We build servo motors for a maker of large industrial robots. Its new base axis needs an AC servo motor that carries the reducer's input pinion and fits the existing drive and cables.

1. Rating: 4.3 kW at 1,500 rpm, 27 N m continuous and 80 N m peak, from a 200 V three-phase drive, in shop air up to 40 °C.
2. Mounting: IEC FF265 face on a 240 mm square pad, with a 230 mm pilot recess and four M12 bolts on a 265 mm circle. Only cable entries and lifting points may stand outside that square.
3. Ahead of the face the robot leaves a well 165 mm wide and 30 mm deep, then a 55 mm bore to the gears.
4. Pinion: 12 teeth, module 2, 20°, profile shift +0.5. Two or three wheels around it share the torque. Their teeth lie between 114 and 131 mm ahead of the face.
5. Bearing life: 20,000 h at continuous torque and 1,500 rpm.
6. Room: 320 mm behind the face and 190 mm above the shaft axis.
7. Mass: 35 kg at most, with points for a hoist.
8. Protection: IP44. Oil splashed from the reducer must stay out.
9. Power cable: MS shell 22 plug with seven contacts, two for each phase and one for earth. Signal cable: MS shell 18 plug with ten contacts. Both leave on the same side.
10. The drive expects three commutation signals 120 electrical degrees apart, a three-phase tachogenerator and an over-temperature contact. Position comes from a 5 V encoder with its own 17-pin receptacle.
11. Volume: 400 a year, at a middle price. We wind by hand and machine in house. This volume can't pay for a large permanent mould.

# The design

**What the teeth ask of the shaft**

I start at the pinion, because it settles more of this motor than the magnets do. Twelve teeth of module 2 give a pitch diameter of 24 mm. At 80 N m the tooth force is 80 / 0.012 / cos 20° = 7.1 kN, and at 27 N m it is 2.4 kN. Wheels spaced evenly round the pinion would cancel much of the side force, but I can't count on even sharing. I size shaft and bearings as if one wheel took everything, at mid-tooth, 122.5 mm ahead of the face.

The tidy layout keeps bearing, cap and seal behind the mounting face. With a 6310 in front, a 6307 behind and 116 mm between them, that puts the front bearing 27.5 mm behind the face. It then carries 2.4 × 266 / 116 = 5.5 kN and lasts about 18,300 h, which is too short. The robot leaves a well ahead of the face, so I push the bearing hub out into it. The bearing's middle moves to 9.5 mm behind the face and the load falls to 2.4 × 248 / 116 = 5.1 kN. With C = 65 kN, life is about 22,600 h. The rear bearing carries 2.7 kN and reaches about 23,600 h. The cap is 146 mm across and its screw heads stand 23 mm ahead of the face, inside the 165 by 30 mm well.

The pinion could be cut on the shaft. I make it separate, so that a tooth spoiled in hobbing or hardening doesn't scrap a ground shaft, and each piece gets its own steel: 16MnCr5 with hardened teeth, and tough 42CrMo4 for the shaft. The 55 mm bore holds the pinion's barrel to 48 mm. Bending is worst at the root of the shaft's stub, where I need 40 mm: 7,100 N × 103.5 mm / 6,283 mm³ = 117 MPa, or about 210 MPa with the notch of the 3 mm fillet. A keyway in that 40 mm seat would leave at most 0.7 mm of barrel over it. So the stub is stepped, with a 32 mm end for the key and a plain 40 mm seat behind. The pinion is shrunk on at 150 °C with 0.001 of each diameter, which should hold about 400 N m without the key. A sunk M6 bolt secures it. The hob needs somewhere to run out, so a neck follows the 17 mm of full-depth teeth. The tips stop at 29.2 mm, to keep their lands wide enough for hardening.

**Torque inside 320 mm**

Torque follows bore squared times length. I choose a 132 mm bore with a 65 mm stack. A slimmer 100 mm bore would need 113 mm of stack for the same torque, and the motor would reach 330 mm behind the face.

The stator has 36 slots and six poles. I compare a two-layer lap winding of 36 coils with a single-layer chain of 18. The chain suits hand winding: one phase goes in at a time, its wedges follow, and a slotted film ring covers it before the next. The price is end turns in three tiers, reaching 24.6 mm beyond the iron. Each coil has 20 turns of two 1.3 mm wires, so a phase has 120 turns. I expect 92 V a phase at 1,500 rpm, hence 3 × 92 / 157 = 1.76 N m per ampere. That means about 15.4 A continuous, or 5.8 A/mm², and 46 A at the peak.

The 130 laminations in each motor make 52,000 a year, which pays for a progressive die. Six welds join the stack. A keyway along it rides on a dog-point screw in the housing, so the leads arrive under their hole.

The rotor is a C45 drum with two rows of six samarium-cobalt arcs under a glass band, leaving a 1 mm air gap. The rows are offset by 5°, half a slot pitch, so that their main cogging pulls oppose each other.

**Getting the heat out without a fan**

I estimate 370 W of losses. A fan would need a supply, and all seven power contacts are taken. It would also bring a wearing part into a dirty place. I use fins and the flange, and expect the housing near 90 °C.

A finned extrusion would still need a front plate, which adds a joint between bearing and robot. I sand cast the housing in A356, with flange, hub and fins in one. The pattern draws along the shaft, so the fins thicken from 3.5 mm at the back to 7.8 mm at the flange. Most of their tips are milled flush with the 240 mm square.

Hot aluminium lets go of steel. The 212 mm stack goes in with 0.25 mm of interference. With the housing at 90 °C and the iron 20 K hotter, about 0.10 mm is lost and 0.15 mm remains. Both bearings sit in pressed steel liners, so their seats don't open with the casting. The front bearing is fixed by a collar and a circlip on the shaft, and by a shoulder and the cap in the housing. The rear one slides in its liner against a wave washer of about 190 N, which takes up the growth in length.

**Sensors and wires**

Behind the rear bracket, a cast drum encloses the tachogenerator and a board for three Hall latches 40° apart, which is 120 electrical degrees with three pole pairs. The latches aren't in the model yet. Slots in the board trim commutation by 4° of shaft angle each way. The bought encoder sits on an investment-cast adapter and is driven through a bellows coupling, which takes up small misalignments. The adapter's spigot enters 3.5 mm before the encoder's shaft meets the coupling. A side window then admits the key for the last set screw.

Six phase leads rise through a silicone-lined hole into the power box. The earth link runs once round inside it, so the box can lie beside its seat while both earth screws are driven. The Hall, tachogenerator and thermostat leads end in keyed plugs, and the signal box comes off without unsoldering.

**Order of building**

The wound, varnished stator drops into the heated housing. The front bearing goes into its liner warm, and the finished rotor is guided through it from behind. Circlip, cap with seal, and rear bracket follow. Then come the pinion, the sensors, the drum, the encoder on its adapter, and last the two boxes with their plugs.

**Against the brief**

- **Rating:** to be tested. Strictly, 4.3 kW takes 27.4 N m and 15.6 A. I expect the 80 N m peak to hold only to about 1,250 rpm at 200 V. Before release the buyer must say whether the base axis needs the full peak at 1,500 rpm, and whether the existing drive can feed 46 × 20 / 16 = 58 A at the peak and 19.5 A continuously. If so, the coils drop from 20 turns to 16, with a quarter more copper in each turn to hold the heat down, which gives 1,250 × 20 / 16 = 1,560 rpm. That is only 4% to spare on an estimate, so a trial winding must first hold 80 N m at 1,500 rpm.
- **Heat at 40 °C:** to be tested. The slot film is polyester, good for 130 °C, and the thermostat opens at 120 °C, so the margin is thin. With the iron near 110 °C, the hotter copper may trip it at continuous torque. I must work out the copper's temperature before release, and may need class F film with a higher-rated thermostat.
- **Mounting and square:** met. The 230 mm pilot stands 3 mm proud, and the four 15 mm holes lie on 265 mm. Only the power box, plugs and eyebolts pass the square.
- **Well and bore:** met, with 146 mm across, 23 mm deep and a 48 mm barrel.
- **Pinion:** tooth data and position met. At the peak with two wheels sharing, I estimate 1,350 MPa on the flanks, still to be tested. The teeth are not meant to carry 80 N m against a single wheel, although shaft and bearings are sized for that force. The buyer must state the largest share one wheel can take, and the flanks be recalculated for it.
- **Bearing life:** fatigue life met by calculation, 22,600 h at the worse bearing. Grease life near 90 °C isn't shown; it has to be calculated too, and may call for a high-temperature fill.
- **Room:** met, 282 mm behind the face and 168 mm above the axis.
- **Mass:** 31 kg by estimate, to be weighed. Two M8 eyebolts on opposite corners take the hoist.
- **IP44 and oil:** not yet met at the cable plugs, the rest to be tested. O-rings seal the spigots, flat gaskets the boxes, and an FKM lip seal faces the reducer. The MS3106B plugs have unsealed split shells and must give way to sealed ones of the same size.
- **Cables and signals:** plugs and contact counts met. Power and signal plugs leave on one side, and the encoder keeps its own receptacle. The commutation signals wait for the Hall latches, and the contact order has yet to be compared with the existing drive's.
- **Volume and tooling:** met without a permanent mould for the castings.
- **Price:** not costed, and due before release. The pressed liners may need honing after gauging, which costs labour.

The model still has the coils of 20 turns and the unsealed plugs, and it doesn't yet include the Hall latches or any honing of the liners.

design.py (build123d, millimetres) builds the pieces and their assembly, and ends with product, the parts list, where each made piece names the folder of its shop programs. Its other words: bodies: what moves as one, the first standing still; joins: how the copies of a body hold; joints: a tree, each at 0 in the pose drawn; cables: drawn only; order: each copy with the way it comes from, and how far; show: about six seconds of the product at work; stands: false if it is held, hung or bolted down; mounted: what a wall, door or bench holds; in_place: wound, tied or threaded where it sits; yearly: how many are made in a year; spec: the ratings, loads, sizes and flows of such a product; drives: what moves each axis. Part 1 of 3:

FILE: design.py
"""Brushless AC servo motor, 4.3 kW at 1500 rpm, with reducer pinion, tachogenerator and encoder.

X runs along the shaft, from the flange face to the encoder. Heights count from the shaft's axis.
"""
import functools
import math
from types import SimpleNamespace

from build123d import *


# ---- Standards
PITCH = {2.5: 0.45, 3: 0.5, 4: 0.7, 5: 0.8, 6: 1, 8: 1.25}
TAP_DRILL = {2.5: 2.05, 3: 2.5, 4: 3.3, 5: 4.2, 6: 5, 8: 6.8}
CLEARANCE = {2.5: 2.9, 3: 3.4, 4: 4.5, 5: 5.5, 6: 6.6, 8: 9}
CAP_HEAD = {3: (5.5, 2.5), 4: (7, 3), 5: (8.5, 4), 6: (10, 5), 8: (13, 6)}  # ISO 4762: head, key
PAN_HEAD = {2.5: (5, 2.1), 3: (5.6, 2.4), 4: (8, 3.1)}  # ISO 7045: head, height
HEX_HEAD = {4: (7, 2.8), 8: (13, 5.3)}  # ISO 4017: flats, height
WASHER = {3: (3.2, 7, 0.5), 4: (4.3, 9, 0.8)}  # ISO 7089
LARGE_WASHER = (4.3, 12, 1)  # ISO 7093 M4
SPRING_WASHER = (4.3, 9, 0.5)  # DIN 137 M4, pressed flat
LOCK_WASHER = {6: (6.4, 10, 0.7), 16: (17, 24, 1.3)}  # ribbed conical safety washers, pressed flat
SPLIT_WASHER = (4.1, 7.6, 0.9)  # DIN 127 M4, pressed flat
DRILL_POINT = 140
DRAFT = 1
STOCK = 2.5  # on the machined faces of sand castings
LEAD_IN = 0.5
SHRINK_FIT = 0.1  # aluminium on steel, which it outgrows by 0.07 when hot
STATOR_FIT = 0.25  # 0.15 of it is left with the housing at 90 C
SLIP_FIT, SPIGOT_PLAY = 0.04, 0.1
RING_CORD, RING_GROOVE_W, RING_GROOVE_H = 2, 2.65, 1.55  # O-rings on the spigots
BRACKET_RING, RETAINER_RING, REGISTER_RING = 208.5, 114, 64.5  # their stock bores, a little stretched on the grooves
GASKET_T, GASKET_GAP = 1, 0.85

# ---- Housing
FLANGE, FLANGE_T, CORNER_D = 240, 11.5, 300
AXIS_H = FLANGE / 2
BOSS_END, BOSS_FOOT_W, BOSS_TOP_W = 17, 42, 35
BOLT_CIRCLE, BOLT_HOLE, BOLT_SPOT_D, BOLT_SPOT_X = 265, 15, 30, 15.5
PILOT_D, PILOT_H = 230, 3  # j6 spigot of IEC 60072-1 FF265
RECESS_D, RECESS_X, RECESS_RIBS, RECESS_RIB_T = 210, 4, 8, 7
BODY_D, BODY_END = 228, 136.5
FIN_T, FIN_STEP, FIN_ROOT_R, FIN_BLEND = 3.5, 7.5, 2, 0.8
FIN_SIDES = (0, 180, 270)
CORNER_FIN_R, SHORT_FIN_R = 130, 123.5
SIDE_STOCK = 1.5
LUG_W, LUG_R, LUG_ANGLE, LUG_CIRCLE = 16, 126, 57.5, 236
LUG_THREAD, LUG_SPARE = 10, 2  # drilled two pitches deeper, to stop short of a lifting hole
LIFT_Y, LIFT_W, LIFT_H, LIFT_X = 65, 19, 110.5, (32.5, 118.5)
EYE_SEAT_D, BLANK_SEAT_D, LIFT_SEAT_H, LIFT_THREAD = 16, 20, 109.5, 15
SADDLE_W, SADDLE_LEAN = 44, 22  # the flat strip that carries the power box
WALL_X, ROOM_D, ROOM_X = 12, 209, 16  # front wall and room for the end turns
HUB_X, HUB_NOSE_D, HUB_END, HUB_D, CAST_FILLET = -11, 146, 29, 130, 4  # the bearing hub stands out on both sides of the wall
THROAT_D = 98
LEAD_HOLE_D, LEAD_HOLE_X = 19.5, 118
LEAD_BUSH, LEAD_BUSH_Z = (17, 20, 16.5), 104.5  # bore, outside and length of the tube that lines it
EARTH_AT, EARTH_THREAD, TERMINAL_T = (104, 9), 9, 0.8
LUG_REACH, LUG_BARREL = 7, 6  # of the ring terminals
LOCK_X, LOCK_D, LOCK_L, DOG_D, DOG_L = 100, 8, 16, 5.5, 4.3  # dog-point screw on which the stator's keyway rides

# ---- Bearings
# 6310 and 6307, C = 65 and 35.1 kN. The rated tooth force of a single wheel puts 5.1 and 2.7 kN on them: 22,000 h each at 1500 rpm.
# Each sits in a steel liner, drawn as fitted. fit: the liner's interference; play: the middle of H7 in front and of G7 behind, where the ring slides.
FRONT = SimpleNamespace(bore=50, outer=110, width=27, inner_land=68.7, outer_land=95, ball=19, x=-4, liner=118, fit=0.14, play=0.02)
REAR = SimpleNamespace(bore=35, outer=80, width=21, inner_land=49.5, outer_land=69, ball=13.5, x=115, liner=88, fit=0.1, play=0.025)
BEARING_END = FRONT.x + FRONT.width
LINER_X = FRONT.x + LEAD_IN
NIP = 0.2  # the retainer's flange stands off the hub, so that its spigot clamps the outer ring
JOURNAL_OVER = 0.01
RETAINER_X, RETAINER_D, RETAINER_CIRCLE, RETAINER_THREAD = -18, HUB_NOSE_D, 134, 11
RETAINER_THROAT, RETAINER_RELIEF_D, RETAINER_RELIEF = 64, 96, 3
SEAL_D, SEAL_W, SEAL_OVER = 68, 9, 0.3
CLIP_GROOVE_D, CLIP_GROOVE_W, CLIP_T, CLIP_D = 47, 2.15, 2, 55.5  # DIN 471, 50
SHIM = (63, 79.9, 0.5)  # DIN 988, 63 x 80
WAVES, WAVE_BORE, WAVE_D, WAVE_T, WAVE_FREE, WAVE_PRESS = 4, 68, 79, 0.6, 5, 0.3

# ---- Stator
STATOR_D, STATOR_BORE, STACK_X, SHEET_T, SHEETS = 212, 132, 42, 0.5, 130
STACK = SHEETS * SHEET_T
STACK_END = STACK_X + STACK
SLOTS, POLES = 36, 6
SLOT_STEP = 360 / SLOTS
SLOT_MOUTH, SLOT_LIP_R, SLOT_NECK_R, SLOT_NECK_W, SLOT_FLOOR_R, SLOT_CORNER = 3, 67, 68.5, 5.8, 90.5, 4
WELD_GROOVES, WELD_GROOVE_D, WELD_GROOVE_ANGLE = 6, 5, 90
LOCK_NOTCH_W, LOCK_NOTCH_H, LOCK_NOTCH_ANGLE = 6, 3, 60  # the notches of all sheets line up as a keyway
FILM_T, FILM_PLAY = 0.3, 0.02
WEDGE_T, WEDGE_R, WEDGE_END, WEDGE_CORNER = 0.5, 67.3, 74, 1.5  # the wedge is a channel under the tooth tips; its legs lap the liner by 5
COIL_R = 69
COIL_PITCH, TIER_START = 5, 3  # copper keeps 3 from iron and housing
FIRST_SLOTS = (1, 3, 5)  # of U, W and V
PHASE_SLOTS = [[(first + k * SLOTS // POLES + side) % SLOTS for k in range(POLES) for side in (0, COIL_PITCH)] for first in FIRST_SLOTS]
SLOT_ANGLES = [SLOT_STEP * (k + 0.5) for k in range(SLOTS)]
COIL_SPAN = COIL_PITCH * SLOT_STEP
COIL_ANGLES = [SLOT_ANGLES[slot] + COIL_SPAN / 2 for slot in FIRST_SLOTS]
END_TURNS = [(91, 101.5, 8), (91, 101.5, 8), (74.5, 97, 5)]  # inner radius, outer radius and height of the three tiers
SEPARATOR_D, SEPARATOR_BORE = 205, 142
THERMOSTAT, THERMOSTAT_R, THERMOSTAT_PAD = (3.5, 7, 16), 84, (21, 30)

# ---- Rotor
AIR_GAP, BAND_T, MAGNET_T, MAGNET_ARC, MAGNET_SKEW = 1, 0.5, 6, 50, SLOT_STEP / 2
MAGNET_D = STATOR_BORE - 2 * (AIR_GAP + BAND_T)
CORE_D, CORE_BORE = MAGNET_D - 2 * MAGNET_T, 50
BALANCE_T, BALANCE_BORE = 5, 106
CORE_X, CORE_END = STACK_X - BALANCE_T, STACK_END + BALANCE_T
CORE_HOLES, CORE_HOLE_D, CORE_HOLE_CIRCLE = 6, 18, 80
# The stub has a keyed end and a plain seat. The peak tooth force of a single wheel bends its root with 120 MPa, 210 in the fillet.
STUB_X, STUB_D, STUB_STEP, STUB_SEAT_D, STUB_ROOT, STUB_THREAD = -79, 32, -48, 40, -19, 14
STEP_FILLET, ROOT_FILLET = 1, 3
STUB_FIT = 0.001  # of each diameter: the pinion is shrunk on at 150 C and holds 400 N m without its key
SEAL_LAND_D, COLLAR_D, REAR_COLLAR_D, NECK_D = 49.9, 61, 44, 25  # the bearing passes clear over the seal's land
SENSOR_SEAT_D, SENSOR_SEAT_END, NUT_D, NUT_PITCH, NUT_END = 20, 189, 16, 1.5, 201
NUT_RELIEF_D, NUT_RELIEF_W, NUT_FLATS, NUT_H = 13.7, 2.5, 24, 8
TAIL_D, TAIL_END, TAIL_FLAT = 10, 215, 0.5
# DIN 6885 A keys: width, height, length, depth in the shaft, depth in the hub, play in the hub (none: P9), middle, seat
STUB_KEY = SimpleNamespace(w=10, h=8, length=25, shaft=5, hub=3.3, play=0, x=-63.5, seat=STUB_D)
CORE_KEY = SimpleNamespace(w=14, h=9, length=56, shaft=5.5, hub=3.8, play=SLIP_FIT, x=STACK_X + STACK / 2, seat=CORE_BORE)
SENSOR_KEY = SimpleNamespace(w=6, h=6, length=25, shaft=3.5, hub=2.8, play=SLIP_FIT, x=173, seat=SENSOR_SEAT_D)

# ---- Pinion
# It is the input gear of a reducer, whose two or three wheels share the torque: at the peak, two leave 1350 MPa on the flanks and 450 at the roots.
MODULE, TEETH, SHIFT, BACKLASH, PRESSURE_ANGLE = 2, 12, 0.5, 0.1, 20
TOPPING = 0.2  # of the module; it leaves tips 1.1 wide, with a tough core under the case
PINION_D, ROOT_D = MODULE * (TEETH + 2 * (1 + SHIFT - TOPPING)), MODULE * (TEETH - 2.5 + 2 * SHIFT)
PINION_TIP, TEETH_END, NECK_END, BARREL_X, BARREL_D = -131, -114, -97, -89, 48
HOB_D, RUN_OUT_R, RUN_OUT_FLANK = 56, 1.25, 30  # the run-out has straight flanks and a round floor
BARREL_END = STUB_ROOT - ROOT_FILLET - 1
DRAW_BOLT, BOLT_SINK_D, BOLT_SINK_H = 6, 11, 7.5
CHIP_GROOVE_D, CHIP_GROOVE_W, BORE_RELIEF_D, BORE_RELIEF_W = 40.5, 5, 40.6, 3.15

# ---- Rear bracket
BRACKET_FACE, BRACKET_END, BRACKET_T = 145, 150, 6
RIBS, RIB_T, RIB_ROOT_R, LUG_PAD_R = 24, 3.5, 2, 109
SPIGOT_H, SPIGOT_BORE, SPIGOT_GROOVE_X = 8, 202, 131.5
REAR_HUB_D, REAR_HUB_X, REAR_SEAT_END, SHAFT_HOLE_D = 102, 114.5, 139, 28
SENSOR_BORE, REGISTER_H, REGISTER_GROOVE = 68, 7, 2
WIRE_HOLE_D, WIRE_HOLE_R, WIRE_BOSS_D = 8, 56, 17  # a straight duct that passes the thermostat's plug
WIRE_RING, WIRE_RING_SINK = (9, 1.5), 1.15

# ---- Sensor housing and sensors
DRUM_D, DRUM_STEP_X, DRUM_TAIL_D, DRUM_END = 108, 177, 97, 205
DECK_X, DECK_END, DECK_W, DECK_H, DECK_T, DECK_NECK_W, DECK_NECK_END = 156, 197, 92, 66, 6, 44, 189.5
DECK_MID = (DECK_X + DECK_END) / 2
DECK_WINDOW, DECK_WINDOW_X = (23, 32), 174  # a finger reaches the sensors' sockets through it
DRUM_CIRCLE = 79
DRUM_SCREW_ANGLE, DRUM_SINK_D, DRUM_SINK_H, DRUM_THREAD = 30, 7.5, 6.5, 8
TACHO_X, TACHO_D, TACHO_W, TACHO_ROTOR_D = BRACKET_END + REGISTER_H, 64, 14, 38
TACHO_PILOT_D, TACHO_PILOT_H, TACHO_CIRCLE, TACHO_THREAD = 46, 2, 56, 8
SPACER_D, SPACER_H = 6, 8
BOARD_D, BOARD_BORE, BOARD_T, BOARD_HOLE = 66, 33, 1.6, 3.2
BOARD_FLAT, BOARD_SLOT = 31, 7.2  # the leads pass the flat; the slots set the commutation by 4 deg each way
BOARD_X = TACHO_X + TACHO_W + SPACER_H
HALL_R, HALL_STEP, PLUG_R = 21, 240 / POLES, 27.5
WAY_PITCH, HEADER_RIM, HEADER_T, HEADER_L, HEADER_WALL = 1.25, 4.5, 4.25, 4, 0.6  # keyed, latching sockets for the sensors' leads
LEAD_PLUG_IN, LEAD_PLUG_OUT, LATCH_H = 2.8, 3, 0.3
HALL_WAYS, TACHO_WAYS, THERMOSTAT_WAYS = 5, 3, 2
HEADER_R = PLUG_R + 2.5
POLE_RING_D, POLE_RING_BORE, POLE_RING_X, POLE_RING_T = 46, 30.1, 183.5, 3.5
MAGNET_HUB_D, MAGNET_HUB_END = 30, 190
COUPLING_D, COUPLING_X, COUPLING_L, COUPLING_HUB = 25, 203.5, 26, 8

# ---- Adapter and encoder
ADAPTER_D, ADAPTER_FLANGE_T, ADAPTER_TUBE_D, ADAPTER_END = 87, 5, 64, 236
ADAPTER_FACE = DRUM_END + ADAPTER_FLANGE_T
ADAPTER_BORE, ADAPTER_WALL_T, ADAPTER_THREAD = 56, 5, 10
ADAPTER_SPIGOT = 13  # it guides before the encoder's shaft meets the coupling
FACE_GROOVE_D, FACE_GROOVE_W = 52, 2.5  # O-ring under the encoder
ADAPTER_RIB_T, ADAPTER_RIB_Y, ADAPTER_RIB_SLOPE, ADAPTER_RIB_KNEE = 2.5, 18.5, 6, 6
CHEEK_H, CHEEK_Y = 40, 38
CLOCK_SCREW_ANGLE = 103
CLOCK_HOLE_D, CLOCK_HOLE_H = 3.1, 7  # the screw stays in the adapter, and its tip enters this hole as a pin
WINDOW_X, WINDOW_L, WINDOW_H, WINDOW_R = 223.5, 14, 20, 3.5
COVER_L, COVER_T, COVER_SCREWS, COVER_HOLE, COVER_THREAD = 25, 1.5, (17, 29), 3, 6.5
ENCODER_D, ENCODER_END, ENCODER_BLOCK, ENCODER_BLOCK_H, ENCODER_PLUG_X = 59, 282, 35, 49, 264
ENCODER_PILOT_D, ENCODER_PILOT_H, ENCODER_CIRCLE, ENCODER_SHAFT_X = 30, 3, 42, 220
ENCODER_DIMPLE_D, ENCODER_BLEND = 16, 6
SOCKET_FLANGE_T, SOCKET_D, SOCKET_BORE, SOCKET_H = 2.5, 27.5, 24.5, 20
LABEL_T, ENCODER_LABEL_X, ENCODER_LABEL_W, ENCODER_LABEL_ARC = 0.2, 253, 15, (136, 220)

# ---- Terminal boxes
BOX_X, BOX_L, BOX_NEAR, BOX_TOP, BOX_FOOT_H = 113.5, 44, -35, 168, 3
BOX_FLOOR = AXIS_H + GASKET_GAP
BOX_SCREW, NOTCH_R, NOTCH_H, BOX_THREAD = 16, 6, 6, 9
BOX_ROOM, BOX_CEILING, BOX_POST_R = 35, 159, 5.5
BOND_AT, BOND_PAD_W, BOND_SPOT_D, BOND_THREAD = (109, 10, 154), 11.5, 12, 8  # the box's own earth screw
SIGNAL_TOP, SIGNAL_W, NOSE_Y, NOSE_W = 104, 91, -53, 37.5
SIGNAL_FLOOR = DECK_H + GASKET_GAP
SIGNAL_BOLTS = (29, 77.5)
SIGNAL_ROOM, SIGNAL_CEILING = (32, 64), 99
NAMEPLATE, NAMEPLATE_T, STICKER_D, STICKER_Y = (36.5, 57), 0.5, 13, 37.5
EYE_D, EYE_WIRE, EYE_H, EYE_COLLAR_D, EYE_COLLAR_H, EYE_SHANK = 29, 6, 19.5, 15, 5.5, 13
EYE_TURNS = (37, 32)

# ---- MIL-DTL-5015 connectors, shells 22 and 18; lengths count outward from the receptacle's flange
# The MS3102A barrel behind the flange lies in a counterbore; a narrower passage goes on between the box's screws
POWER = SimpleNamespace(
    at=(BOX_X, BOX_NEAR - GASKET_GAP, 146.5), flange=41.3, holes=31.75, flange_t=4, thread=34.9, pitch=1.41, barrel=19,
    back_d=31.75, back=10, panel_hole=32.5, passage=24, pins=(6, 7.5, 2.4), nut=(38, 9, 25.5), nut_knurl=(10, 18.5),
    ring=(39, 26, 37.5), ring_knurl=29.5, shell=(33, 47.5), seam=90, tail_thread=30.2, tail_pitch=1.41, tail_end=55, clamp=(37, 59.5),
    saddle=(60.5, 71.5), screw=(4, 22), screw_y=15.5, lug_h=6.5, turn=35, boot=(22, 16), grip=13.5, bend=(100, 10, 19), droop=55)
SIGNAL = SimpleNamespace(
    at=(DECK_MID, NOSE_Y - GASKET_GAP, 85.5), flange=34.9, holes=27, flange_t=3.5, thread=28.6, pitch=1.41, barrel=18,
    back_d=25.4, back=10, panel_hole=26, passage=20, pins=(9, 6.5, 1.6), nut=(33.5, 8, 25), nut_knurl=(12.5, 21.5),
    ring=(33, 25.5, 34), ring_knurl=27, shell=(27, 44.5), seam=94, tail_thread=25.4, tail_pitch=1.27, tail_end=52, clamp=(30.5, 57),
    saddle=(58.5, 68.5), screw=(3, 20), screw_y=13, lug_h=7, turn=-51, boot=(15.5, 9.4), grip=9.1, bend=(20, 55, 15.5), droop=-10)
RECEPTACLE_THREAD, EAR_T, SADDLE_T, SADDLE_SQUEEZE, CUP_L = 8, 3, 2.4, 1.2, 5
TIE_W, TIE_T, TIE_AT = 3.6, 1, 3
SEAM_W, SEAM_H = 0.4, 0.6

BELOW = (Align.CENTER, Align.CENTER, Align.MAX)
ABOVE = (Align.CENTER, Align.CENTER, Align.MIN)
OUTWARD = (Align.MIN, Align.CENTER)


# ---- Sketches and cutters that several pieces share
def slope(length, angle=DRAFT):
    return length * math.tan(math.radians(angle))


def polar(r, angle):
    return r * math.cos(math.radians(angle)), r * math.sin(math.radians(angle))


def across(x):
    """The plane square to the shaft at x; it faces the encoder."""
    return Plane.YZ.offset(x)


def level(x, y, z):
    return Plane(origin=(x, y, z))


def panel(connector, out=0):
    """The plane of a side receptacle's flange; it faces the plug."""
    return Plane(origin=connector.at, x_dir=(1, 0, 0), z_dir=(0, -1, 0)).offset(out)


def half_section(*points, plane=Plane.XY):
    """A section to revolve, from (x, diameter) or (x, diameter, corner radius)."""
    with BuildSketch(plane) as section:
        Polygon(*[(p[0], p[1] / 2) for p in points], align=None)
        for x, d, radius in (p for p in points if len(p) == 3):
            fillet(section.vertices().sort_by_distance((x, d / 2, 0))[0], radius)
    return section.sketch


def upright_section(*points):
    """The same about Z, from (z, diameter)."""
    return half_section(*points, plane=Plane.ZX)


def sleeve(x0, x1, outer, bore, edge=LEAD_IN):
    """Section of a plain ring with its four edges chamfered."""
    return half_section((x0, bore + 2 * edge), (x0, outer - 2 * edge), (x0 + edge, outer), (x1 - edge, outer),
                        (x1, outer - 2 * edge), (x1, bore + 2 * edge), (x1 - edge, bore), (x0 + edge, bore))


def drill_depth(size, thread, spare=3):
    return thread + spare * PITCH[size]


def drilled(d, depth):
    """A blind hole below the origin, with the drill's point."""
    with BuildPart() as hole:
        revolve(upright_section((0, 0), (0, d), (-depth, d), (-depth - slope(d / 2, 90 - DRILL_POINT / 2), 0)), Axis.Z)
    return hole.part


def tapped(size, thread, spare=3):
    with BuildPart() as hole:
        add(drilled(TAP_DRILL[size], drill_depth(size, thread, spare)))
        Cylinder(size / 2, thread, align=BELOW)
    return hole.part


def keyway(key):
    """The keyway of a hub, across the shaft."""
    with BuildSketch(Plane.YZ) as way:
        Rectangle(key.w + key.play, key.seat / 2 + key.hub, align=(Align.CENTER, Align.MIN))
    return way.sketch


def ring_groove(x, d):
    return [(x, d), (x, d - 2 * RING_GROOVE_H), (x + RING_GROOVE_W, d - 2 * RING_GROOVE_H), (x + RING_GROOVE_W, d)]


def knurl(d, z, count=90, depth=0.4):
    with BuildSketch(Plane.XY.offset(z)) as teeth:
        Polygon(*[polar(d / 2 - depth * (k % 2), 180 * k / count) for k in range(2 * count)], align=None)
    return teeth.sketch


# ---- Housing
def finned_section(x, blend=0):
    """The housing's outline as cast; everything thickens toward the flange by the draft, and blends into it."""
    grow = slope(BODY_END - x) + blend
    half = FLANGE / 2 + SIDE_STOCK + grow
    fins = [(side + k * FIN_STEP, CORNER_D / 2) for side in FIN_SIDES for k in range(-3, 4)]
    fins += [(side + 4 * FIN_STEP, CORNER_FIN_R) for side in FIN_SIDES]
    fins += [(90 + way * k * FIN_STEP, tip) for way in (1, -1) for k, tip in ((2, CORNER_D / 2), (3, SHORT_FIN_R))]
    with BuildSketch(across(x)) as section:
        Circle(BODY_D / 2 + grow)
        for angle, tip in fins:
            Rectangle(tip + grow, FIN_T + 2 * grow, rotation=angle, align=OUTWARD)
        for k in (1, 2, 3):  # the fourth lug lies within a lifting pad
            Rectangle(LUG_R + grow, LUG_W + 2 * grow, rotation=LUG_ANGLE + 90 * k, align=OUTWARD)
        with Locations((LIFT_Y, 0), (-LIFT_Y, 0)):
            Rectangle(LIFT_W + 2 * grow, LIFT_H + grow, align=(Align.CENTER, Align.MIN))
        flank = [(SADDLE_W / 2 + grow + slope(z - AXIS_H, SADDLE_LEAN), z) for z in (STATOR_D / 2, CORNER_D / 2)]
        Polygon(*flank, *[(-y, z) for y, z in flank[::-1]], align=None)
        Rectangle(2 * half, 2 * half, mode=Mode.INTERSECT)
        roots = [v for v in section.vertices() if abs(math.hypot(v.X, v.Y) - BODY_D / 2 - grow) < 0.01 and abs(v.Y) > 0.01]
        fillet(roots, FIN_ROOT_R - blend)
    return section.sketch


@functools.cache
def housing_casting():
    side = FLANGE + 2 * (SIDE_STOCK + slope(BODY_END - FLANGE_T) + FIN_BLEND + 0.2)
    hub, nose, back, mouth = HUB_X - STOCK, -PILOT_H - STOCK, BODY_END + STOCK, STATOR_D - 2 * STOCK
    with BuildPart() as casting:
        loft([finned_section(FLANGE_T, FIN_BLEND), finned_section(FLANGE_T + FIN_BLEND), finned_section(back)], ruled=True)
        # flange and corner bosses
        with BuildSketch(across(FLANGE_T)):
            Rectangle(side, side)
        extrude(amount=-FLANGE_T - STOCK, taper=DRAFT)
        for turn in (45, 135):
            with BuildSketch(across(FLANGE_T)):
                Rectangle(CORNER_D + 2, BOSS_FOOT_W, rotation=turn)
            with BuildSketch(across(BOSS_END)):
                Rectangle(CORNER_D + 2, BOSS_TOP_W, rotation=turn)
            loft(ruled=True)
        revolve(half_section((nose, CORNER_D - 2 * slope(FLANGE_T - nose)), (FLANGE_T, CORNER_D), (back, CORNER_D - 2 * slope(back - FLANGE_T)),
                             (back, 2 * CORNER_D), (nose, 2 * CORNER_D)), Axis.X, mode=Mode.SUBTRACT)
        # pilot, with a ribbed recess round the bearing hub
        revolve(half_section((nose, 0), (nose, PILOT_D + 2 * STOCK), (0, PILOT_D + 2 * STOCK + 2), (0, 0)), Axis.X)
        revolve(half_section((nose, 0), (nose, RECESS_D), (RECESS_X, RECESS_D - 2, CAST_FILLET), (RECESS_X, 0)), Axis.X, mode=Mode.SUBTRACT)
        with BuildSketch(across(RECESS_X + 1)):
            with PolarLocations((HUB_NOSE_D + RECESS_D) / 4, RECESS_RIBS):
                Rectangle((RECESS_D - HUB_NOSE_D) / 2 + 8, RECESS_RIB_T)
        extrude(amount=nose - RECESS_X - 1, taper=3 * DRAFT)
        boss = HUB_NOSE_D + 2 * STOCK
        revolve(half_section((hub, 0), (hub, boss - 1), (RECESS_X, boss, CAST_FILLET), (RECESS_X, boss + 4 * CAST_FILLET), (FLANGE_T, boss + 4 * CAST_FILLET), (FLANGE_T, 0)), Axis.X)
        # the room inside, round the hub
        seat, throat = FRONT.liner - 2 * STOCK, THROAT_D - 2 * STOCK
        revolve(half_section((back, 0), (back, mouth), (WALL_X, mouth - 2 * slope(back - WALL_X), CAST_FILLET), (WALL_X, HUB_D + 1, CAST_FILLET),
                             (HUB_END, HUB_D, 2), (HUB_END, throat), (FLANGE_T, throat - 1), (FLANGE_T, seat - 1.5, 3), (hub, seat), (hub, 0)), Axis.X, mode=Mode.SUBTRACT)
    return casting.part


HUB_FACES = [(HUB_X, HUB_NOSE_D - 2 * LEAD_IN), (HUB_X + LEAD_IN, HUB_NOSE_D), (-PILOT_H, HUB_NOSE_D)]
PILOT_FACES = [(-PILOT_H, PILOT_D - 2 * LEAD_IN), (LEAD_IN - PILOT_H, PILOT_D), (0, PILOT_D), (0, CORNER_D + 2)]
STATOR_SEAT = [(BODY_END, STATOR_D + 2), (BODY_END - 2, STATOR_D), (STACK_X, STATOR_D), (STACK_X, ROOM_D), (ROOM_X, ROOM_D), (ROOM_X, ROOM_D - 8)]
LINER_SEAT = [(HUB_X, FRONT.liner + 2), (HUB_X + 1.5, FRONT.liner), (BEARING_END, FRONT.liner), (BEARING_END, THROAT_D), (HUB_END + 1, THROAT_D)]
EYE_HOLES, BLANK_HOLES = ([(LIFT_X[0], -y), (LIFT_X[1], y)] for y in (LIFT_Y, -LIFT_Y))
LIFT_SEATS = [(EYE_HOLES, EYE_SEAT_D), (BLANK_HOLES, BLANK_SEAT_D)]
BOX_SCREWS = [(BOX_X - BOX_SCREW, -BOX_SCREW), (BOX_X + BOX_SCREW, BOX_SCREW)]


def make_housing():
    with BuildPart() as housing:
        add(housing_casting())
        # the four sides are milled square
        front = HUB_X - 2 * STOCK
        with BuildSketch(across(front)):
            Rectangle(FLANGE, FLANGE)
        extrude(amount=BODY_END - front, mode=Mode.INTERSECT)
        # hub face, pilot, flange face and the seats of liner and stator
        revolve(half_section((HUB_X, 0), *HUB_FACES, *PILOT_FACES, (front, CORNER_D + 2), (front, 0)), Axis.X, mode=Mode.SUBTRACT)
        revolve(half_section(*LINER_SEAT, (HUB_END + 1, 0), (HUB_X, 0)), Axis.X, mode=Mode.SUBTRACT)
        revolve(half_section(*STATOR_SEAT, (BODY_END, ROOM_D - 8)), Axis.X, mode=Mode.SUBTRACT)
        # mounting holes
        with BuildSketch(across(BOLT_SPOT_X)):
            with PolarLocations(BOLT_CIRCLE / 2, 4, 45):
                Circle(BOLT_SPOT_D / 2)
        extrude(amount=BOSS_END - BOLT_SPOT_X + 1, mode=Mode.SUBTRACT)
        with Locations(across(0)), PolarLocations(BOLT_CIRCLE / 2, 4, 45):
            Hole(BOLT_HOLE / 2, BOSS_END)
        # screws of the bearing retainer and of the rear bracket
        with Locations(Plane.ZY.offset(-HUB_X)), PolarLocations(RETAINER_CIRCLE / 2, 4, 45):
            add(tapped(5, RETAINER_THREAD), mode=Mode.SUBTRACT)
        with Locations(across(BODY_END)), PolarLocations(LUG_CIRCLE / 2, 4, LUG_ANGLE):
            add(tapped(6, LUG_THREAD, LUG_SPARE), mode=Mode.SUBTRACT)
        # lifting holes
        for holes, seat in LIFT_SEATS:
            with Locations(*[level(x, y, LIFT_SEAT_H) for x, y in holes]):
                Cylinder(seat / 2, AXIS_H - LIFT_SEAT_H, align=ABOVE, mode=Mode.SUBTRACT)
                add(tapped(8, LIFT_THREAD), mode=Mode.SUBTRACT)
        # lead hole, stator screw, earth screw and power box screws
        with Locations(level(LOCK_X, 0, AXIS_H)):
            Hole(LOCK_D / 2, AXIS_H - STATOR_D / 2 + 1)
        with Locations(level(LEAD_HOLE_X, 0, AXIS_H)):
            Hole(LEAD_HOLE_D / 2, AXIS_H - STATOR_D / 2 + 2)
        with Locations(level(*EARTH_AT, AXIS_H)):
            add(tapped(4, EARTH_THREAD), mode=Mode.SUBTRACT)
        with Locations(*[level(x, y, AXIS_H) for x, y in BOX_SCREWS]):
            add(tapped(4, BOX_THREAD), mode=Mode.SUBTRACT)
    return housing.part


# ---- Rear bracket
BRACKET_JOINT, BRACKET_PARTING = BODY_END - STOCK, BRACKET_FACE - BRACKET_T


def cooling_rib():
    """Lies along Y, blended into the bracket's face."""
    foot, back, tip = BRACKET_FACE - 1, BRACKET_END + STOCK, BODY_D - 1
    root = RIB_T / 2 + slope(back - BRACKET_FACE, 1.5 * DRAFT)
    side = [(foot, root + RIB_ROOT_R + 0.5), (BRACKET_FACE, root + RIB_ROOT_R + 0.5), (BRACKET_FACE, root), (back, RIB_T / 2)]
    with BuildPart() as rib:
        with BuildSketch(Plane.XZ.offset(2 - DRUM_D / 2)):
            Polygon(*[(x, -z) for x, z in side], *side[::-1], align=None)
            fillet([v for v in vertices() if abs(v.X - BRACKET_FACE) < 0.01 and abs(v.Y) < root + 0.01], RIB_ROOT_R)
        extrude(amount=-BODY_D / 2)
        revolve(half_section((foot, 0), (foot, tip), (back, tip - 2 * slope(back - foot, 1.5 * DRAFT)), (back, 0)), Axis.X, mode=Mode.INTERSECT)
    return rib.part


def wire_boss(x):
    with BuildSketch(across(x)) as boss:
        with Locations((0, WIRE_HOLE_R)):
            Circle(WIRE_BOSS_D / 2)
    return boss.sketch


@functools.cache
def bracket_casting():
    lip, back, web = BODY_END - SPIGOT_H - STOCK, BRACKET_END + STOCK, BRACKET_FACE - BRACKET_T
    hub, nose, register = REAR_HUB_X - STOCK, TACHO_X + STOCK, SENSOR_BORE + 2 * STOCK
    seat, spigot = REAR.liner - 2 * STOCK, STATOR_D + 2 * STOCK
    with BuildPart() as casting:
        revolve(half_section((REAR_SEAT_END - STOCK, 0), (REAR_SEAT_END - STOCK, seat - 2, 2), (hub, seat), (hub, REAR_HUB_D), (web, REAR_HUB_D + 2, CAST_FILLET),
                             (web, SPIGOT_BORE - 5, 3), (lip, SPIGOT_BORE - 4), (lip, spigot), (BRACKET_JOINT, spigot + 1), (BRACKET_JOINT, BODY_D - 2 * slope(web - BRACKET_JOINT)), (web, BODY_D),
                             (BRACKET_FACE, BODY_D - 2 * slope(BRACKET_FACE - BRACKET_PARTING)), (BRACKET_FACE, DRUM_D, 2), (back, DRUM_D - 1),
                             (back, register + 1), (nose, register), (nose, 0)), Axis.X)
        with Locations(*[Rot(360 * k / RIBS, 0, 0) for k in range(RIBS)]):
            add(cooling_rib())
        # lugs, and the step that continues the housing's top
        with BuildSketch(across(BRACKET_PARTING)) as lugs:
            with PolarLocations(LUG_PAD_R, 4, LUG_ANGLE):
                Rectangle(LUG_R - LUG_PAD_R, LUG_W, align=OUTWARD)
        for end in (BRACKET_JOINT, back):
            extrude(lugs.sketch, end - BRACKET_PARTING, taper=DRAFT)
        with BuildSketch(across(BRACKET_PARTING)) as saddle:
            with Locations((0, AXIS_H)):
                Rectangle(SADDLE_W, AXIS_H - LUG_PAD_R, align=(Align.CENTER, Align.MAX))
        for end in (BRACKET_JOINT, BRACKET_FACE):
            extrude(saddle.sketch, end - BRACKET_PARTING, taper=DRAFT)
        with BuildSketch(across(BRACKET_FACE - 1)):
            with Locations((0, AXIS_H - 0.5)):
                Rectangle(RIB_T + 0.5, AXIS_H - LUG_PAD_R, align=(Align.CENTER, Align.MAX))
        extrude(amount=back - BRACKET_FACE + 1, taper=1.5 * DRAFT)
        extrude(wire_boss(BRACKET_FACE - 1), back - BRACKET_FACE + 1, taper=1.5 * DRAFT)
    return casting.part


SPIGOT_D, REGISTER_D = STATOR_D - SPIGOT_PLAY, SENSOR_BORE - SPIGOT_PLAY
SPIGOT_X = BODY_END - SPIGOT_H
SPIGOT_FACES = [(SPIGOT_X, SPIGOT_D - 2), (SPIGOT_X + 1, SPIGOT_D), (BODY_END, SPIGOT_D), (BODY_END, 2 * LUG_R + 4)]
SPIGOT_INSIDE = [(SPIGOT_X, SPIGOT_BORE), (BODY_END - 2, SPIGOT_BORE), (BODY_END - 2, SPIGOT_BORE - 7)]
REAR_SEAT = [(REAR_HUB_X, REAR.liner + 1), (REAR_HUB_X + LEAD_IN, REAR.liner), (REAR_SEAT_END, REAR.liner), (REAR_SEAT_END, SHAFT_HOLE_D), (TACHO_X + STOCK + 1, SHAFT_HOLE_D)]
REGISTER_FACES = [(TACHO_X, REGISTER_D - 2), (TACHO_X - 1, REGISTER_D), (BRACKET_END, REGISTER_D), (BRACKET_END, 2 * LUG_R + 4)]
TACHO_SEAT = [(TACHO_X, TACHO_PILOT_D + 1), (TACHO_X - LEAD_IN, TACHO_PILOT_D), (TACHO_X - TACHO_PILOT_H - 1, TACHO_PILOT_D), (TACHO_X - TACHO_PILOT_H - 1, SHAFT_HOLE_D - 1)]
WIRE_RING_D = WIRE_RING[0] + 2 * WIRE_RING[1]


def make_rear_bracket():
    with BuildPart() as bracket:
        add(bracket_casting())
        # motor side: spigot, joint face and liner seat
        front = REAR_HUB_X - 2 * STOCK
        revolve(half_section(*SPIGOT_FACES, (front, 2 * LUG_R + 4), (front, 0), (TACHO_X + STOCK + 1, 0), *REAR_SEAT[::-1],
                             (REAR_HUB_X, SPIGOT_BORE - 7), *SPIGOT_INSIDE[::-1]), Axis.X, mode=Mode.SUBTRACT)
        revolve(half_section(*ring_groove(SPIGOT_GROOVE_X, SPIGOT_D)), Axis.X, mode=Mode.SUBTRACT)
        # sensor side: register and tachogenerator seat
        back = TACHO_X + 2 * STOCK
        revolve(half_section(*REGISTER_FACES, (back, 2 * LUG_R + 4), (back, SHAFT_HOLE_D - 1), *TACHO_SEAT[::-1]), Axis.X, mode=Mode.SUBTRACT)
        revolve(half_section(*ring_groove(BRACKET_END + REGISTER_GROOVE, REGISTER_D)), Axis.X, mode=Mode.SUBTRACT)
        with Locations(across(BRACKET_END)):
            with PolarLocations(LUG_CIRCLE / 2, 4, LUG_ANGLE):
                Hole(CLEARANCE[6] / 2, BRACKET_END - BODY_END)
            with PolarLocations(DRUM_CIRCLE / 2, 3, DRUM_SCREW_ANGLE):
                add(tapped(4, DRUM_THREAD, LUG_SPARE), mode=Mode.SUBTRACT)
            with Locations((0, WIRE_HOLE_R)):  # way of the thermostat's leads
                Hole(WIRE_HOLE_D / 2, BRACKET_END - BRACKET_JOINT)
                Hole(WIRE_RING_D / 2, WIRE_RING_SINK)
        with Locations(across(TACHO_X)), PolarLocations(TACHO_CIRCLE / 2, 3, DRUM_SCREW_ANGLE):
            add(tapped(3, TACHO_THREAD), mode=Mode.SUBTRACT)
    return bracket.part


# ---- Sensor housing
def deck_section(x, with_neck=True):
    """The deck of the signal box on its neck, drafted both ways from the parting."""
    thin = slope(abs(x - DRUM_STEP_X))
    top, under = DECK_H + STOCK - thin, DECK_H - DECK_T + thin
    edge, neck = DECK_W / 2 + 0.5 - thin, DECK_NECK_W / 2 - thin
    with BuildSketch(across(x)) as section:
        Polygon((edge, under), (edge, top), (-edge, top), (-edge, under), align=None)
        if with_neck:
            Polygon((neck, DRUM_CIRCLE / 2), (neck, under), (-neck, under), (-neck, DRUM_CIRCLE / 2), align=None)
            fillet([v for v in section.vertices() if abs(abs(v.X) - neck) < 0.01 and abs(v.Y - under) < 0.01], CAST_FILLET)
    return section.sketch


@functools.cache
def drum_casting():
    front, back, bore = BRACKET_END - STOCK, DRUM_END + STOCK, SENSOR_BORE - 2 * STOCK
    with BuildPart() as casting:
        revolve(half_section((front, bore), (front, DRUM_D - 2 * slope(DRUM_STEP_X - front)), (DRUM_STEP_X, DRUM_D), (DRUM_STEP_X, DRUM_TAIL_D + 2 * slope(back - DRUM_STEP_X), 2.5),
                             (back, DRUM_TAIL_D), (back, bore), (DRUM_STEP_X, bore - 2)), Axis.X)
        loft([deck_section(x) for x in (DECK_X, DRUM_STEP_X, DECK_NECK_END)], ruled=True)
        loft([deck_section(x, with_neck=False) for x in (DECK_NECK_END, DECK_END)], ruled=True)
        extrude(wire_boss(DECK_X + 1), front - DECK_X - 1, taper=1.5 * DRAFT)
    return casting.part


DRUM_SEAT = [(DRUM_END, SENSOR_BORE + 2), (DRUM_END - 1.5, SENSOR_BORE), (BRACKET_END + 1.5, SENSOR_BORE), (BRACKET_END, SENSOR_BORE + 2)]


def make_sensor_housing():
    with BuildPart() as drum:
        add(drum_casting())
        with Locations((BRACKET_END, 0, DECK_H)):
            Box(DRUM_END - BRACKET_END, 2 * DRUM_D, 2 * DRUM_D, align=(Align.MIN, Align.CENTER, Align.MAX), mode=Mode.INTERSECT)
        revolve(half_section(*DRUM_SEAT, (BRACKET_END, 0), (DRUM_END, 0)), Axis.X, mode=Mode.SUBTRACT)
        with Locations(across(DRUM_END)):
            with PolarLocations(DRUM_CIRCLE / 2, 3, DRUM_SCREW_ANGLE):
                CounterBoreHole(CLEARANCE[4] / 2, DRUM_SINK_D / 2, DRUM_SINK_H)
            with PolarLocations(DRUM_CIRCLE / 2, 4, 45):
                add(tapped(4, ADAPTER_THREAD), mode=Mode.SUBTRACT)
            with Locations(polar(DRUM_CIRCLE / 2, CLOCK_SCREW_ANGLE)):
                add(drilled(CLOCK_HOLE_D, CLOCK_HOLE_H), mode=Mode.SUBTRACT)
        with BuildSketch(level(DECK_WINDOW_X, 0, DECK_H)):
            SlotOverall(*DECK_WINDOW[::-1], rotation=90)
        extrude(amount=-DECK_H, mode=Mode.SUBTRACT)
        with Locations(level(DECK_MID, 0, DECK_H)), GridLocations(*SIGNAL_BOLTS, 2, 2):
            Hole(2, DECK_T + 1)
        with BuildSketch(across(BRACKET_END)):
            with Locations((0, WIRE_HOLE_R)):
                Circle(WIRE_HOLE_D / 2)
        extrude(amount=DECK_WINDOW_X - BRACKET_END, mode=Mode.SUBTRACT)
    return drum.part


# ---- Terminal boxes
def box_room(z=0, inset=0):
    """The power box's opening, between the posts of its two screws."""
    with BuildSketch(Plane.XY.offset(z)) as room:
        with Locations((BOX_X, 0)):
            Rectangle(BOX_ROOM - 2 * inset, BOX_ROOM - 2 * inset)
        with Locations(*BOX_SCREWS):
            Rectangle(2 * (BOX_POST_R + inset), 2 * (BOX_POST_R + inset), mode=Mode.SUBTRACT)
        fillet(room.vertices(), 3)
    return room.sketch


BOX_PARTING, SIGNAL_PARTING = BOX_TOP + STOCK, SIGNAL_TOP + STOCK


@functools.cache
def power_box_casting():
    bottom, near, chin = BOX_FLOOR - STOCK, BOX_NEAR - STOCK - 0.5, BOX_FLOOR + BOX_FOOT_H
    with BuildPart() as casting:
        with BuildSketch(level(BOX_X, near, BOX_PARTING)):
            RectangleRounded(BOX_L + 1, SADDLE_W / 2 + 0.5 - near, 2, align=(Align.CENTER, Align.MIN))
        extrude(amount=bottom - BOX_PARTING, taper=DRAFT)
        with Locations((BOX_X, -SADDLE_W / 2, chin)):  # the receptacle's side overhangs the foot
            Box(2 * BOX_L, BOX_L, BOX_L, align=(Align.CENTER, Align.MAX, Align.MAX), rotation=(2 * DRAFT, 0, 0), mode=Mode.SUBTRACT)
        loft([box_room(bottom), box_room(BOX_CEILING, slope(BOX_CEILING - bottom, 1.5 * DRAFT))], ruled=True, mode=Mode.SUBTRACT)
        fillet(casting.edges().filter_by_position(Axis.Z, BOX_CEILING - 0.1, BOX_CEILING + 0.1), 2.5)
        with BuildSketch(level(*BOND_AT[:2], BOX_CEILING + 1)):  # pad of the earth screw
            SlotCenterPoint((0, BOND_PAD_W / 4), (0, 0), BOND_PAD_W)
        extrude(amount=BOND_AT[2] - SIDE_STOCK - BOX_CEILING - 1, taper=1.5 * DRAFT)
    return casting.part


def notches():
    """Four notches for screw heads; the far two open to the corners."""
    with BuildSketch(level(BOX_X, 0, BOX_TOP)) as tops:
        for way in (1, -1):
            SlotCenterPoint((way * (BOX_SCREW + NOTCH_R), -BOX_SCREW), (way * BOX_SCREW, -BOX_SCREW), 2 * NOTCH_R)
            with Locations((way * (BOX_SCREW + NOTCH_R), BOX_SCREW + NOTCH_R)):
                RectangleRounded(4 * NOTCH_R, 4 * NOTCH_R, NOTCH_R)
    return tops.sketch


def make_power_box():
    with BuildPart() as box:
        add(power_box_casting())
        with Locations((BOX_X, BOX_NEAR, BOX_FLOOR)):
            Box(2 * BOX_L, 2 * BOX_L, BOX_TOP - BOX_FLOOR, align=(Align.CENTER, Align.MIN, Align.MIN), mode=Mode.INTERSECT)
        extrude(notches(), -NOTCH_H, mode=Mode.SUBTRACT)
        with Locations(*[level(x, y, BOX_TOP) for x, y in BOX_SCREWS]):
            Hole(CLEARANCE[4] / 2)
        with Locations(Plane(origin=BOND_AT, z_dir=(0, 0, -1))):
            Cylinder(BOND_SPOT_D / 2, STOCK, align=ABOVE, mode=Mode.SUBTRACT)
            add(tapped(4, BOND_THREAD), mode=Mode.SUBTRACT)
        with Locations(panel(POWER, -GASKET_GAP)):
            CounterBoreHole(POWER.passage / 2, POWER.panel_hole / 2, POWER.back, -BOX_NEAR - BOX_SCREW + BOX_POST_R + 1)
            with GridLocations(POWER.holes, POWER.holes, 2, 2):
                add(tapped(3, RECEPTACLE_THREAD), mode=Mode.SUBTRACT)
    return box.part


@functools.cache
def signal_box_casting():
    bottom = SIGNAL_FLOOR - STOCK
    with BuildPart() as casting:
        with BuildSketch(level(DECK_MID, 0, SIGNAL_PARTING)):
            RectangleRounded(DECK_END - DECK_X + 1, SIGNAL_W + 1, 2)
        extrude(amount=bottom - SIGNAL_PARTING, taper=DRAFT)
        with BuildSketch(level(DECK_MID, NOSE_Y - STOCK - 0.5, SIGNAL_PARTING)):
            RectangleRounded(NOSE_W + 1, -NOSE_Y, 2, align=(Align.CENTER, Align.MIN))
        extrude(amount=bottom - SIGNAL_PARTING, taper=DRAFT)
        with BuildSketch(level(DECK_MID, 0, bottom)):
            RectangleRounded(*SIGNAL_ROOM, CAST_FILLET + 1)
        extrude(amount=SIGNAL_CEILING - bottom, taper=1.5 * DRAFT, mode=Mode.SUBTRACT)
        fillet(casting.edges().filter_by_position(Axis.Z, SIGNAL_CEILING - 0.1, SIGNAL_CEILING + 0.1), 3)
    return casting.part


def make_signal_box():
    with BuildPart() as box:
        add(signal_box_casting())
        with Locations((DECK_MID, NOSE_Y, SIGNAL_FLOOR)):
            Box(SIGNAL_W, 2 * SIGNAL_W, SIGNAL_TOP - SIGNAL_FLOOR, align=(Align.CENTER, Align.MIN, Align.MIN), mode=Mode.INTERSECT)
        with Locations(level(DECK_MID, 0, SIGNAL_TOP)), GridLocations(*SIGNAL_BOLTS, 2, 2):
            Hole(CLEARANCE[4] / 2)
        with Locations(panel(SIGNAL, -GASKET_GAP)):
            CounterBoreHole(SIGNAL.passage / 2, SIGNAL.panel_hole / 2, SIGNAL.back, -NOSE_Y - SIGNAL_ROOM[1] / 2 + CAST_FILLET)
            with GridLocations(SIGNAL.holes, SIGNAL.holes, 2, 2):
                add(tapped(3, RECEPTACLE_THREAD), mode=Mode.SUBTRACT)
    return box.part


def make_power_box_gasket():
    with BuildPart() as gasket:
        with BuildSketch():
            with Locations((BOX_X, 0)):
                RectangleRounded(BOX_L, SADDLE_W, 1.5)
            add(box_room(), mode=Mode.SUBTRACT)
            with Locations(*BOX_SCREWS):
                Circle(CLEARANCE[4] / 2, mode=Mode.SUBTRACT)
        extrude(amount=GASKET_T)
    return gasket.part


def make_signal_box_gasket():
    with BuildPart() as gasket:
        with BuildSketch():
            RectangleRounded(DECK_END - DECK_X, SIGNAL_W, 1.5)
            RectangleRounded(*SIGNAL_ROOM, CAST_FILLET + 1, mode=Mode.SUBTRACT)
            with GridLocations(*SIGNAL_BOLTS, 2, 2):
                Circle(CLEARANCE[4] / 2, mode=Mode.SUBTRACT)
        extrude(amount=GASKET_T)
    return gasket.part


def make_nameplate():
    with BuildPart() as plate:
        with BuildSketch():
            RectangleRounded(*NAMEPLATE, 1.5)
        extrude(amount=NAMEPLATE_T)
    return plate.part


# ---- Adapter
ADAPTER_STOCK = 1
ADAPTER_NOSE = DRUM_END - ADAPTER_SPIGOT


def adapter_rib(y):
    """Stands on both sides of the tube, with a round knee and rounded edges."""
    back, top = ADAPTER_END + ADAPTER_STOCK, math.sqrt((ADAPTER_D / 2 - 0.1) ** 2 - (abs(y) + ADAPTER_RIB_T / 2) ** 2)
    foot = ADAPTER_TUBE_D / 2 - 1
    side = [(back, foot), (back - ADAPTER_RIB_SLOPE * (top - foot) / (ADAPTER_D / 2 - foot) - 1, top), (ADAPTER_FACE, top)]
    with BuildPart() as rib:
        with BuildSketch(Plane.XZ.offset(y)):
            Polygon(*[(x, -z) for x, z in side[::-1]], *side, align=None)
            fillet(vertices().group_by(Axis.X)[1], ADAPTER_RIB_KNEE)
        extrude(amount=ADAPTER_RIB_T / 2, both=True)
        fillet([e for e in rib.edges().filter_by(Plane.XZ) if ADAPTER_FACE + 0.1 < e.center().X < back - 0.1], 0.4 * ADAPTER_RIB_T)
    return rib.part

@functools.cache
def adapter_casting():
    nose, back = ADAPTER_NOSE - ADAPTER_STOCK, ADAPTER_END + ADAPTER_STOCK
    with BuildPart() as casting:
        # cheeks, trimmed to the flange's circle, and ribs
        with BuildSketch(across(ADAPTER_FACE)):
            with Locations((CHEEK_Y + ADAPTER_STOCK, 0)):
                Rectangle(ADAPTER_D, CHEEK_H, align=(Align.MAX, Align.CENTER))
        extrude(amount=back - ADAPTER_FACE)
        revolve(half_section((nose, 0), (nose, ADAPTER_D), (back, ADAPTER_D), (back, 0)), Axis.X, mode=Mode.INTERSECT)
        for y in (-ADAPTER_RIB_Y, 0, ADAPTER_RIB_Y):
            add(adapter_rib(y))
        # tube, flange and spigot
        spigot, face = SENSOR_BORE + 2 * ADAPTER_STOCK, DRUM_END - ADAPTER_STOCK
        revolve(half_section((nose, 0), (nose, spigot), (face, spigot), (face, ADAPTER_D), (ADAPTER_FACE, ADAPTER_D), (ADAPTER_FACE, ADAPTER_TUBE_D, 1),
                             (back, ADAPTER_TUBE_D), (back, 0)), Axis.X)
        wall, hole = ADAPTER_END - ADAPTER_WALL_T, ENCODER_PILOT_D - 2 * ADAPTER_STOCK
        revolve(half_section((nose, 0), (nose, ADAPTER_BORE), (wall, ADAPTER_BORE, 2), (wall, hole), (back, hole), (back, 0)), Axis.X, mode=Mode.SUBTRACT)
    return casting.part


ADAPTER_FACES = [(ADAPTER_NOSE, REGISTER_D - 2), (ADAPTER_NOSE + 1, REGISTER_D), (DRUM_END, REGISTER_D), (DRUM_END, ADAPTER_D + 2)]
ADAPTER_GROOVE_X = DRUM_END - REGISTER_GROOVE - RING_GROOVE_W
CHEEK_FACE = Plane(origin=(WINDOW_X, CHEEK_Y, 0), x_dir=(1, 0, 0), z_dir=(0, 1, 0))


def make_adapter():
    with BuildPart() as adapter:
        add(adapter_casting())
        front, back = ADAPTER_NOSE - 2, ADAPTER_END + 2
        revolve(half_section((ADAPTER_NOSE, ENCODER_PILOT_D), *ADAPTER_FACES, (front, ADAPTER_D + 2), (front, 0), (back, 0), (back, ADAPTER_D + 2), (ADAPTER_END, ADAPTER_D + 2),
                             (ADAPTER_END, ENCODER_PILOT_D + 1), (ADAPTER_END - LEAD_IN, ENCODER_PILOT_D)), Axis.X, mode=Mode.SUBTRACT)
        revolve(half_section(*ring_groove(ADAPTER_GROOVE_X, REGISTER_D)), Axis.X, mode=Mode.SUBTRACT)
        with BuildSketch(across(ADAPTER_END)):
            Circle((FACE_GROOVE_D + FACE_GROOVE_W) / 2)
            Circle((FACE_GROOVE_D - FACE_GROOVE_W) / 2, mode=Mode.SUBTRACT)
        extrude(amount=-RING_GROOVE_H, mode=Mode.SUBTRACT)
        with Locations(across(DRUM_END)):
            with PolarLocations(DRUM_CIRCLE / 2, 4, 45):
                Hole(CLEARANCE[4] / 2, ADAPTER_FLANGE_T + 1)
            with Locations(polar(DRUM_CIRCLE / 2, CLOCK_SCREW_ANGLE)):
                Hole(1.5, ADAPTER_FLANGE_T + 1)
        with Locations(across(ADAPTER_END)), PolarLocations(ENCODER_CIRCLE / 2, 3, 90):
            Hole(CLEARANCE[3] / 2, ADAPTER_WALL_T + 1)
        # seat of the cover, and the window to the coupling
        with Locations(CHEEK_FACE):
            Box(ADAPTER_END - ADAPTER_FACE + 1, CHEEK_H + 2, ADAPTER_D / 2 - CHEEK_Y + 1, align=ABOVE, mode=Mode.SUBTRACT)
            with GridLocations(*COVER_SCREWS, 2, 2):
                add(tapped(2.5, COVER_THREAD), mode=Mode.SUBTRACT)
        with BuildSketch(CHEEK_FACE):
            RectangleRounded(WINDOW_L, WINDOW_H, WINDOW_R)
        extrude(amount=-CHEEK_Y / 2, mode=Mode.SUBTRACT)
    return adapter.part


def cover_outline():
    with BuildSketch() as outline:
        RectangleRounded(COVER_L, CHEEK_H - 2, 2)
        with GridLocations(*COVER_SCREWS, 2, 2):
            Circle(COVER_HOLE / 2, mode=Mode.SUBTRACT)
    return outline.sketch


def make_window_cover():
    with BuildPart() as cover:
        extrude(cover_outline(), COVER_T)
    return cover.part


def make_window_gasket():
    with BuildPart() as gasket:
        with BuildSketch():
            add(cover_outline())
            RectangleRounded(WINDOW_L, WINDOW_H, WINDOW_R, mode=Mode.SUBTRACT)
        extrude(amount=GASKET_T)
    return gasket.part


# ---- Stator
def slot_half_width(r):
    """The teeth have parallel flanks, so a slot widens outward by half the slot angle a side."""
    return SLOT_NECK_W / 2 + slope(r - SLOT_NECK_R, SLOT_STEP / 2)


def slot_body(inset, start):
    """The wide part of a slot that points along X, less inset all round, from the radius start."""
    side, floor = inset / math.cos(math.radians(SLOT_STEP / 2)), SLOT_FLOOR_R - inset
    with BuildSketch() as slot:
        Polygon((start, side - slot_half_width(start)), (floor, side - slot_half_width(floor)), (floor, slot_half_width(floor) - side), (start, slot_half_width(start) - side), align=None)
        fillet(slot.vertices().group_by(Axis.X)[-1], SLOT_CORNER - inset)
    return slot.sketch


def slot_neck(inset, start, end, corner):
    """The part of a slot next to its mouth, less inset a side, between two radii."""
    side = inset / math.cos(math.radians(SLOT_STEP / 2))
    with BuildSketch() as neck:
        Polygon((start, side - slot_half_width(start)), (end, side - slot_half_width(end)), (end, slot_half_width(end) - side), (start, slot_half_width(start) - side), align=None)
        fillet(neck.vertices().group_by(Axis.X)[0], corner)
    return neck.sketch


LINED = FILM_T + 2 * FILM_PLAY
SLOT_OPENING = [(STATOR_BORE / 2 - 1, SLOT_MOUTH / 2), (SLOT_LIP_R, SLOT_MOUTH / 2), (SLOT_NECK_R, SLOT_NECK_W / 2)]


def make_lamination():
    with BuildPart() as sheet:
        with BuildSketch():
            Circle((STATOR_D + STATOR_FIT) / 2)
            Circle(STATOR_BORE / 2, mode=Mode.SUBTRACT)
            with PolarLocations(0, SLOTS, SLOT_STEP / 2):
                add(slot_body(0, SLOT_NECK_R), mode=Mode.SUBTRACT)
                Polygon(*[(r, -w) for r, w in SLOT_OPENING], *SLOT_OPENING[::-1], align=None, mode=Mode.SUBTRACT)
            with PolarLocations(STATOR_D / 2, WELD_GROOVES, WELD_GROOVE_ANGLE):
                Circle(WELD_GROOVE_D / 2, mode=Mode.SUBTRACT)
            with PolarLocations(STATOR_D / 2, 1, LOCK_NOTCH_ANGLE):
                Rectangle(2 * LOCK_NOTCH_H, LOCK_NOTCH_W, mode=Mode.SUBTRACT)
        extrude(amount=SHEET_T)
    return sheet.part


def tier_start(tier):
    return TIER_START + sum(height + FILM_T for _, _, height in END_TURNS[:tier])


def make_slot_liner(tier):
    """Runs up to the tooth tips, and out to its own end turns: it sleeves the coil's leg past those of the other phases."""
    with BuildPart() as liner:
        with BuildSketch():
            add(slot_body(FILM_PLAY, SLOT_NECK_R))
            add(slot_body(FILM_PLAY + FILM_T, SLOT_NECK_R - 1), mode=Mode.SUBTRACT)
        extrude(amount=STACK + 2 * tier_start(tier))
    return liner.part


def make_slot_wedge():
    with BuildPart() as wedge:
        with BuildSketch():
            add(slot_neck(LINED, WEDGE_R, WEDGE_END, WEDGE_CORNER))
            add(slot_neck(LINED + WEDGE_T, WEDGE_R + WEDGE_T, WEDGE_END + 1, WEDGE_CORNER - WEDGE_T), mode=Mode.SUBTRACT)
        extrude(amount=STACK + 2 * TIER_START)
    return wedge.part


WINDING_END = STACK_END + tier_start(len(END_TURNS)) - FILM_T


def make_coil(tier):
    """20 turns of two 1.3 mm wires through two slots. The end turns of the lower tiers bend out over the yoke."""
    (inner, outer, height), least = END_TURNS[tier], END_TURNS[-1][0]
    lift = tier_start(tier)
    with BuildPart() as coil:
        for z in (STACK + lift, -lift - height):
            with BuildSketch(Plane.XY.offset(z)) as turn:
                Circle(outer)
                Circle(inner, mode=Mode.SUBTRACT)
                Polygon((0, 0), polar(2 * outer, -COIL_SPAN / 2), polar(2 * outer, COIL_SPAN / 2), align=None, mode=Mode.INTERSECT)
                with PolarLocations(0, 2, -COIL_SPAN / 2, 2 * COIL_SPAN):
                    Polygon((COIL_R, -slot_half_width(COIL_R)), (outer + 1, -slot_half_width(outer + 1)), (outer + 1, slot_half_width(outer + 1)), (COIL_R, slot_half_width(COIL_R)), align=None)
                Circle(outer, mode=Mode.INTERSECT)
                Circle(least, mode=Mode.SUBTRACT)
                fillet([v for v in turn.vertices() if abs(v.Y) > 1], 2.6)
            extrude(amount=height)
            fillet(coil.edges(Select.LAST).filter_by(Plane.XY), min(0.4 * height, 2.4))
        with BuildSketch(Plane.XY.offset(-lift - height / 2)):
            with PolarLocations(0, 2, -COIL_SPAN / 2, 2 * COIL_SPAN):
                add(slot_body(LINED, WEDGE_END + FILM_PLAY))
                add(slot_neck(LINED + WEDGE_T + FILM_PLAY, COIL_R, WEDGE_END + 1, WEDGE_CORNER))
        extrude(amount=STACK + 2 * lift + height)
    return coil.part


def make_phase_separator(tier):
    """Lies under that tier and covers all of the one below; the liners of the phases that go on pass through its slots."""
    with BuildPart() as separator:
        with BuildSketch():
            Circle(SEPARATOR_D / 2)
            Circle(SEPARATOR_BORE / 2, mode=Mode.SUBTRACT)
            with Locations(*[Rot(0, 0, SLOT_ANGLES[slot]) for slots in PHASE_SLOTS[tier:] for slot in slots]):
                add(slot_body(0, SLOT_LIP_R), mode=Mode.SUBTRACT)
        extrude(amount=FILM_T)
    return separator.part


def make_thermostat_pad():
    """Keeps the thermostat and its leads 7 from the winding, along the film."""
    with BuildPart() as pad:
        with BuildSketch():
            RectangleRounded(*THERMOSTAT_PAD, 2)
        extrude(amount=FILM_T)
    return pad.part


# ---- Rotor
FRONT_JOURNAL_D, REAR_JOURNAL_D = FRONT.bore + JOURNAL_OVER, REAR.bore + JOURNAL_OVER
CORE_SEAT_D = CORE_BORE + SLIP_FIT
REAR_JOURNAL_END = REAR.x + REAR.width
STUB_FIT_D, STUB_SEAT_FIT_D = STUB_D * (1 + STUB_FIT), STUB_SEAT_D * (1 + STUB_FIT)
SENSOR_FIT_D, TAIL_FIT_D = SENSOR_SEAT_D - SLIP_FIT / 2, TAIL_D - SLIP_FIT / 2
CLIP_X = FRONT.x - CLIP_GROOVE_W


def steps(x, way, *rows):
    """The outline of a stepped shaft from its end at x: each row is a diameter, where it ends and any fillet there; each step is chamfered."""
    points = []
    for d, end, *fillet_r in rows:
        points += [(x, d - 2 * LEAD_IN), (x + way * LEAD_IN, d), (end, d, *fillet_r)]
        x = end
    return points
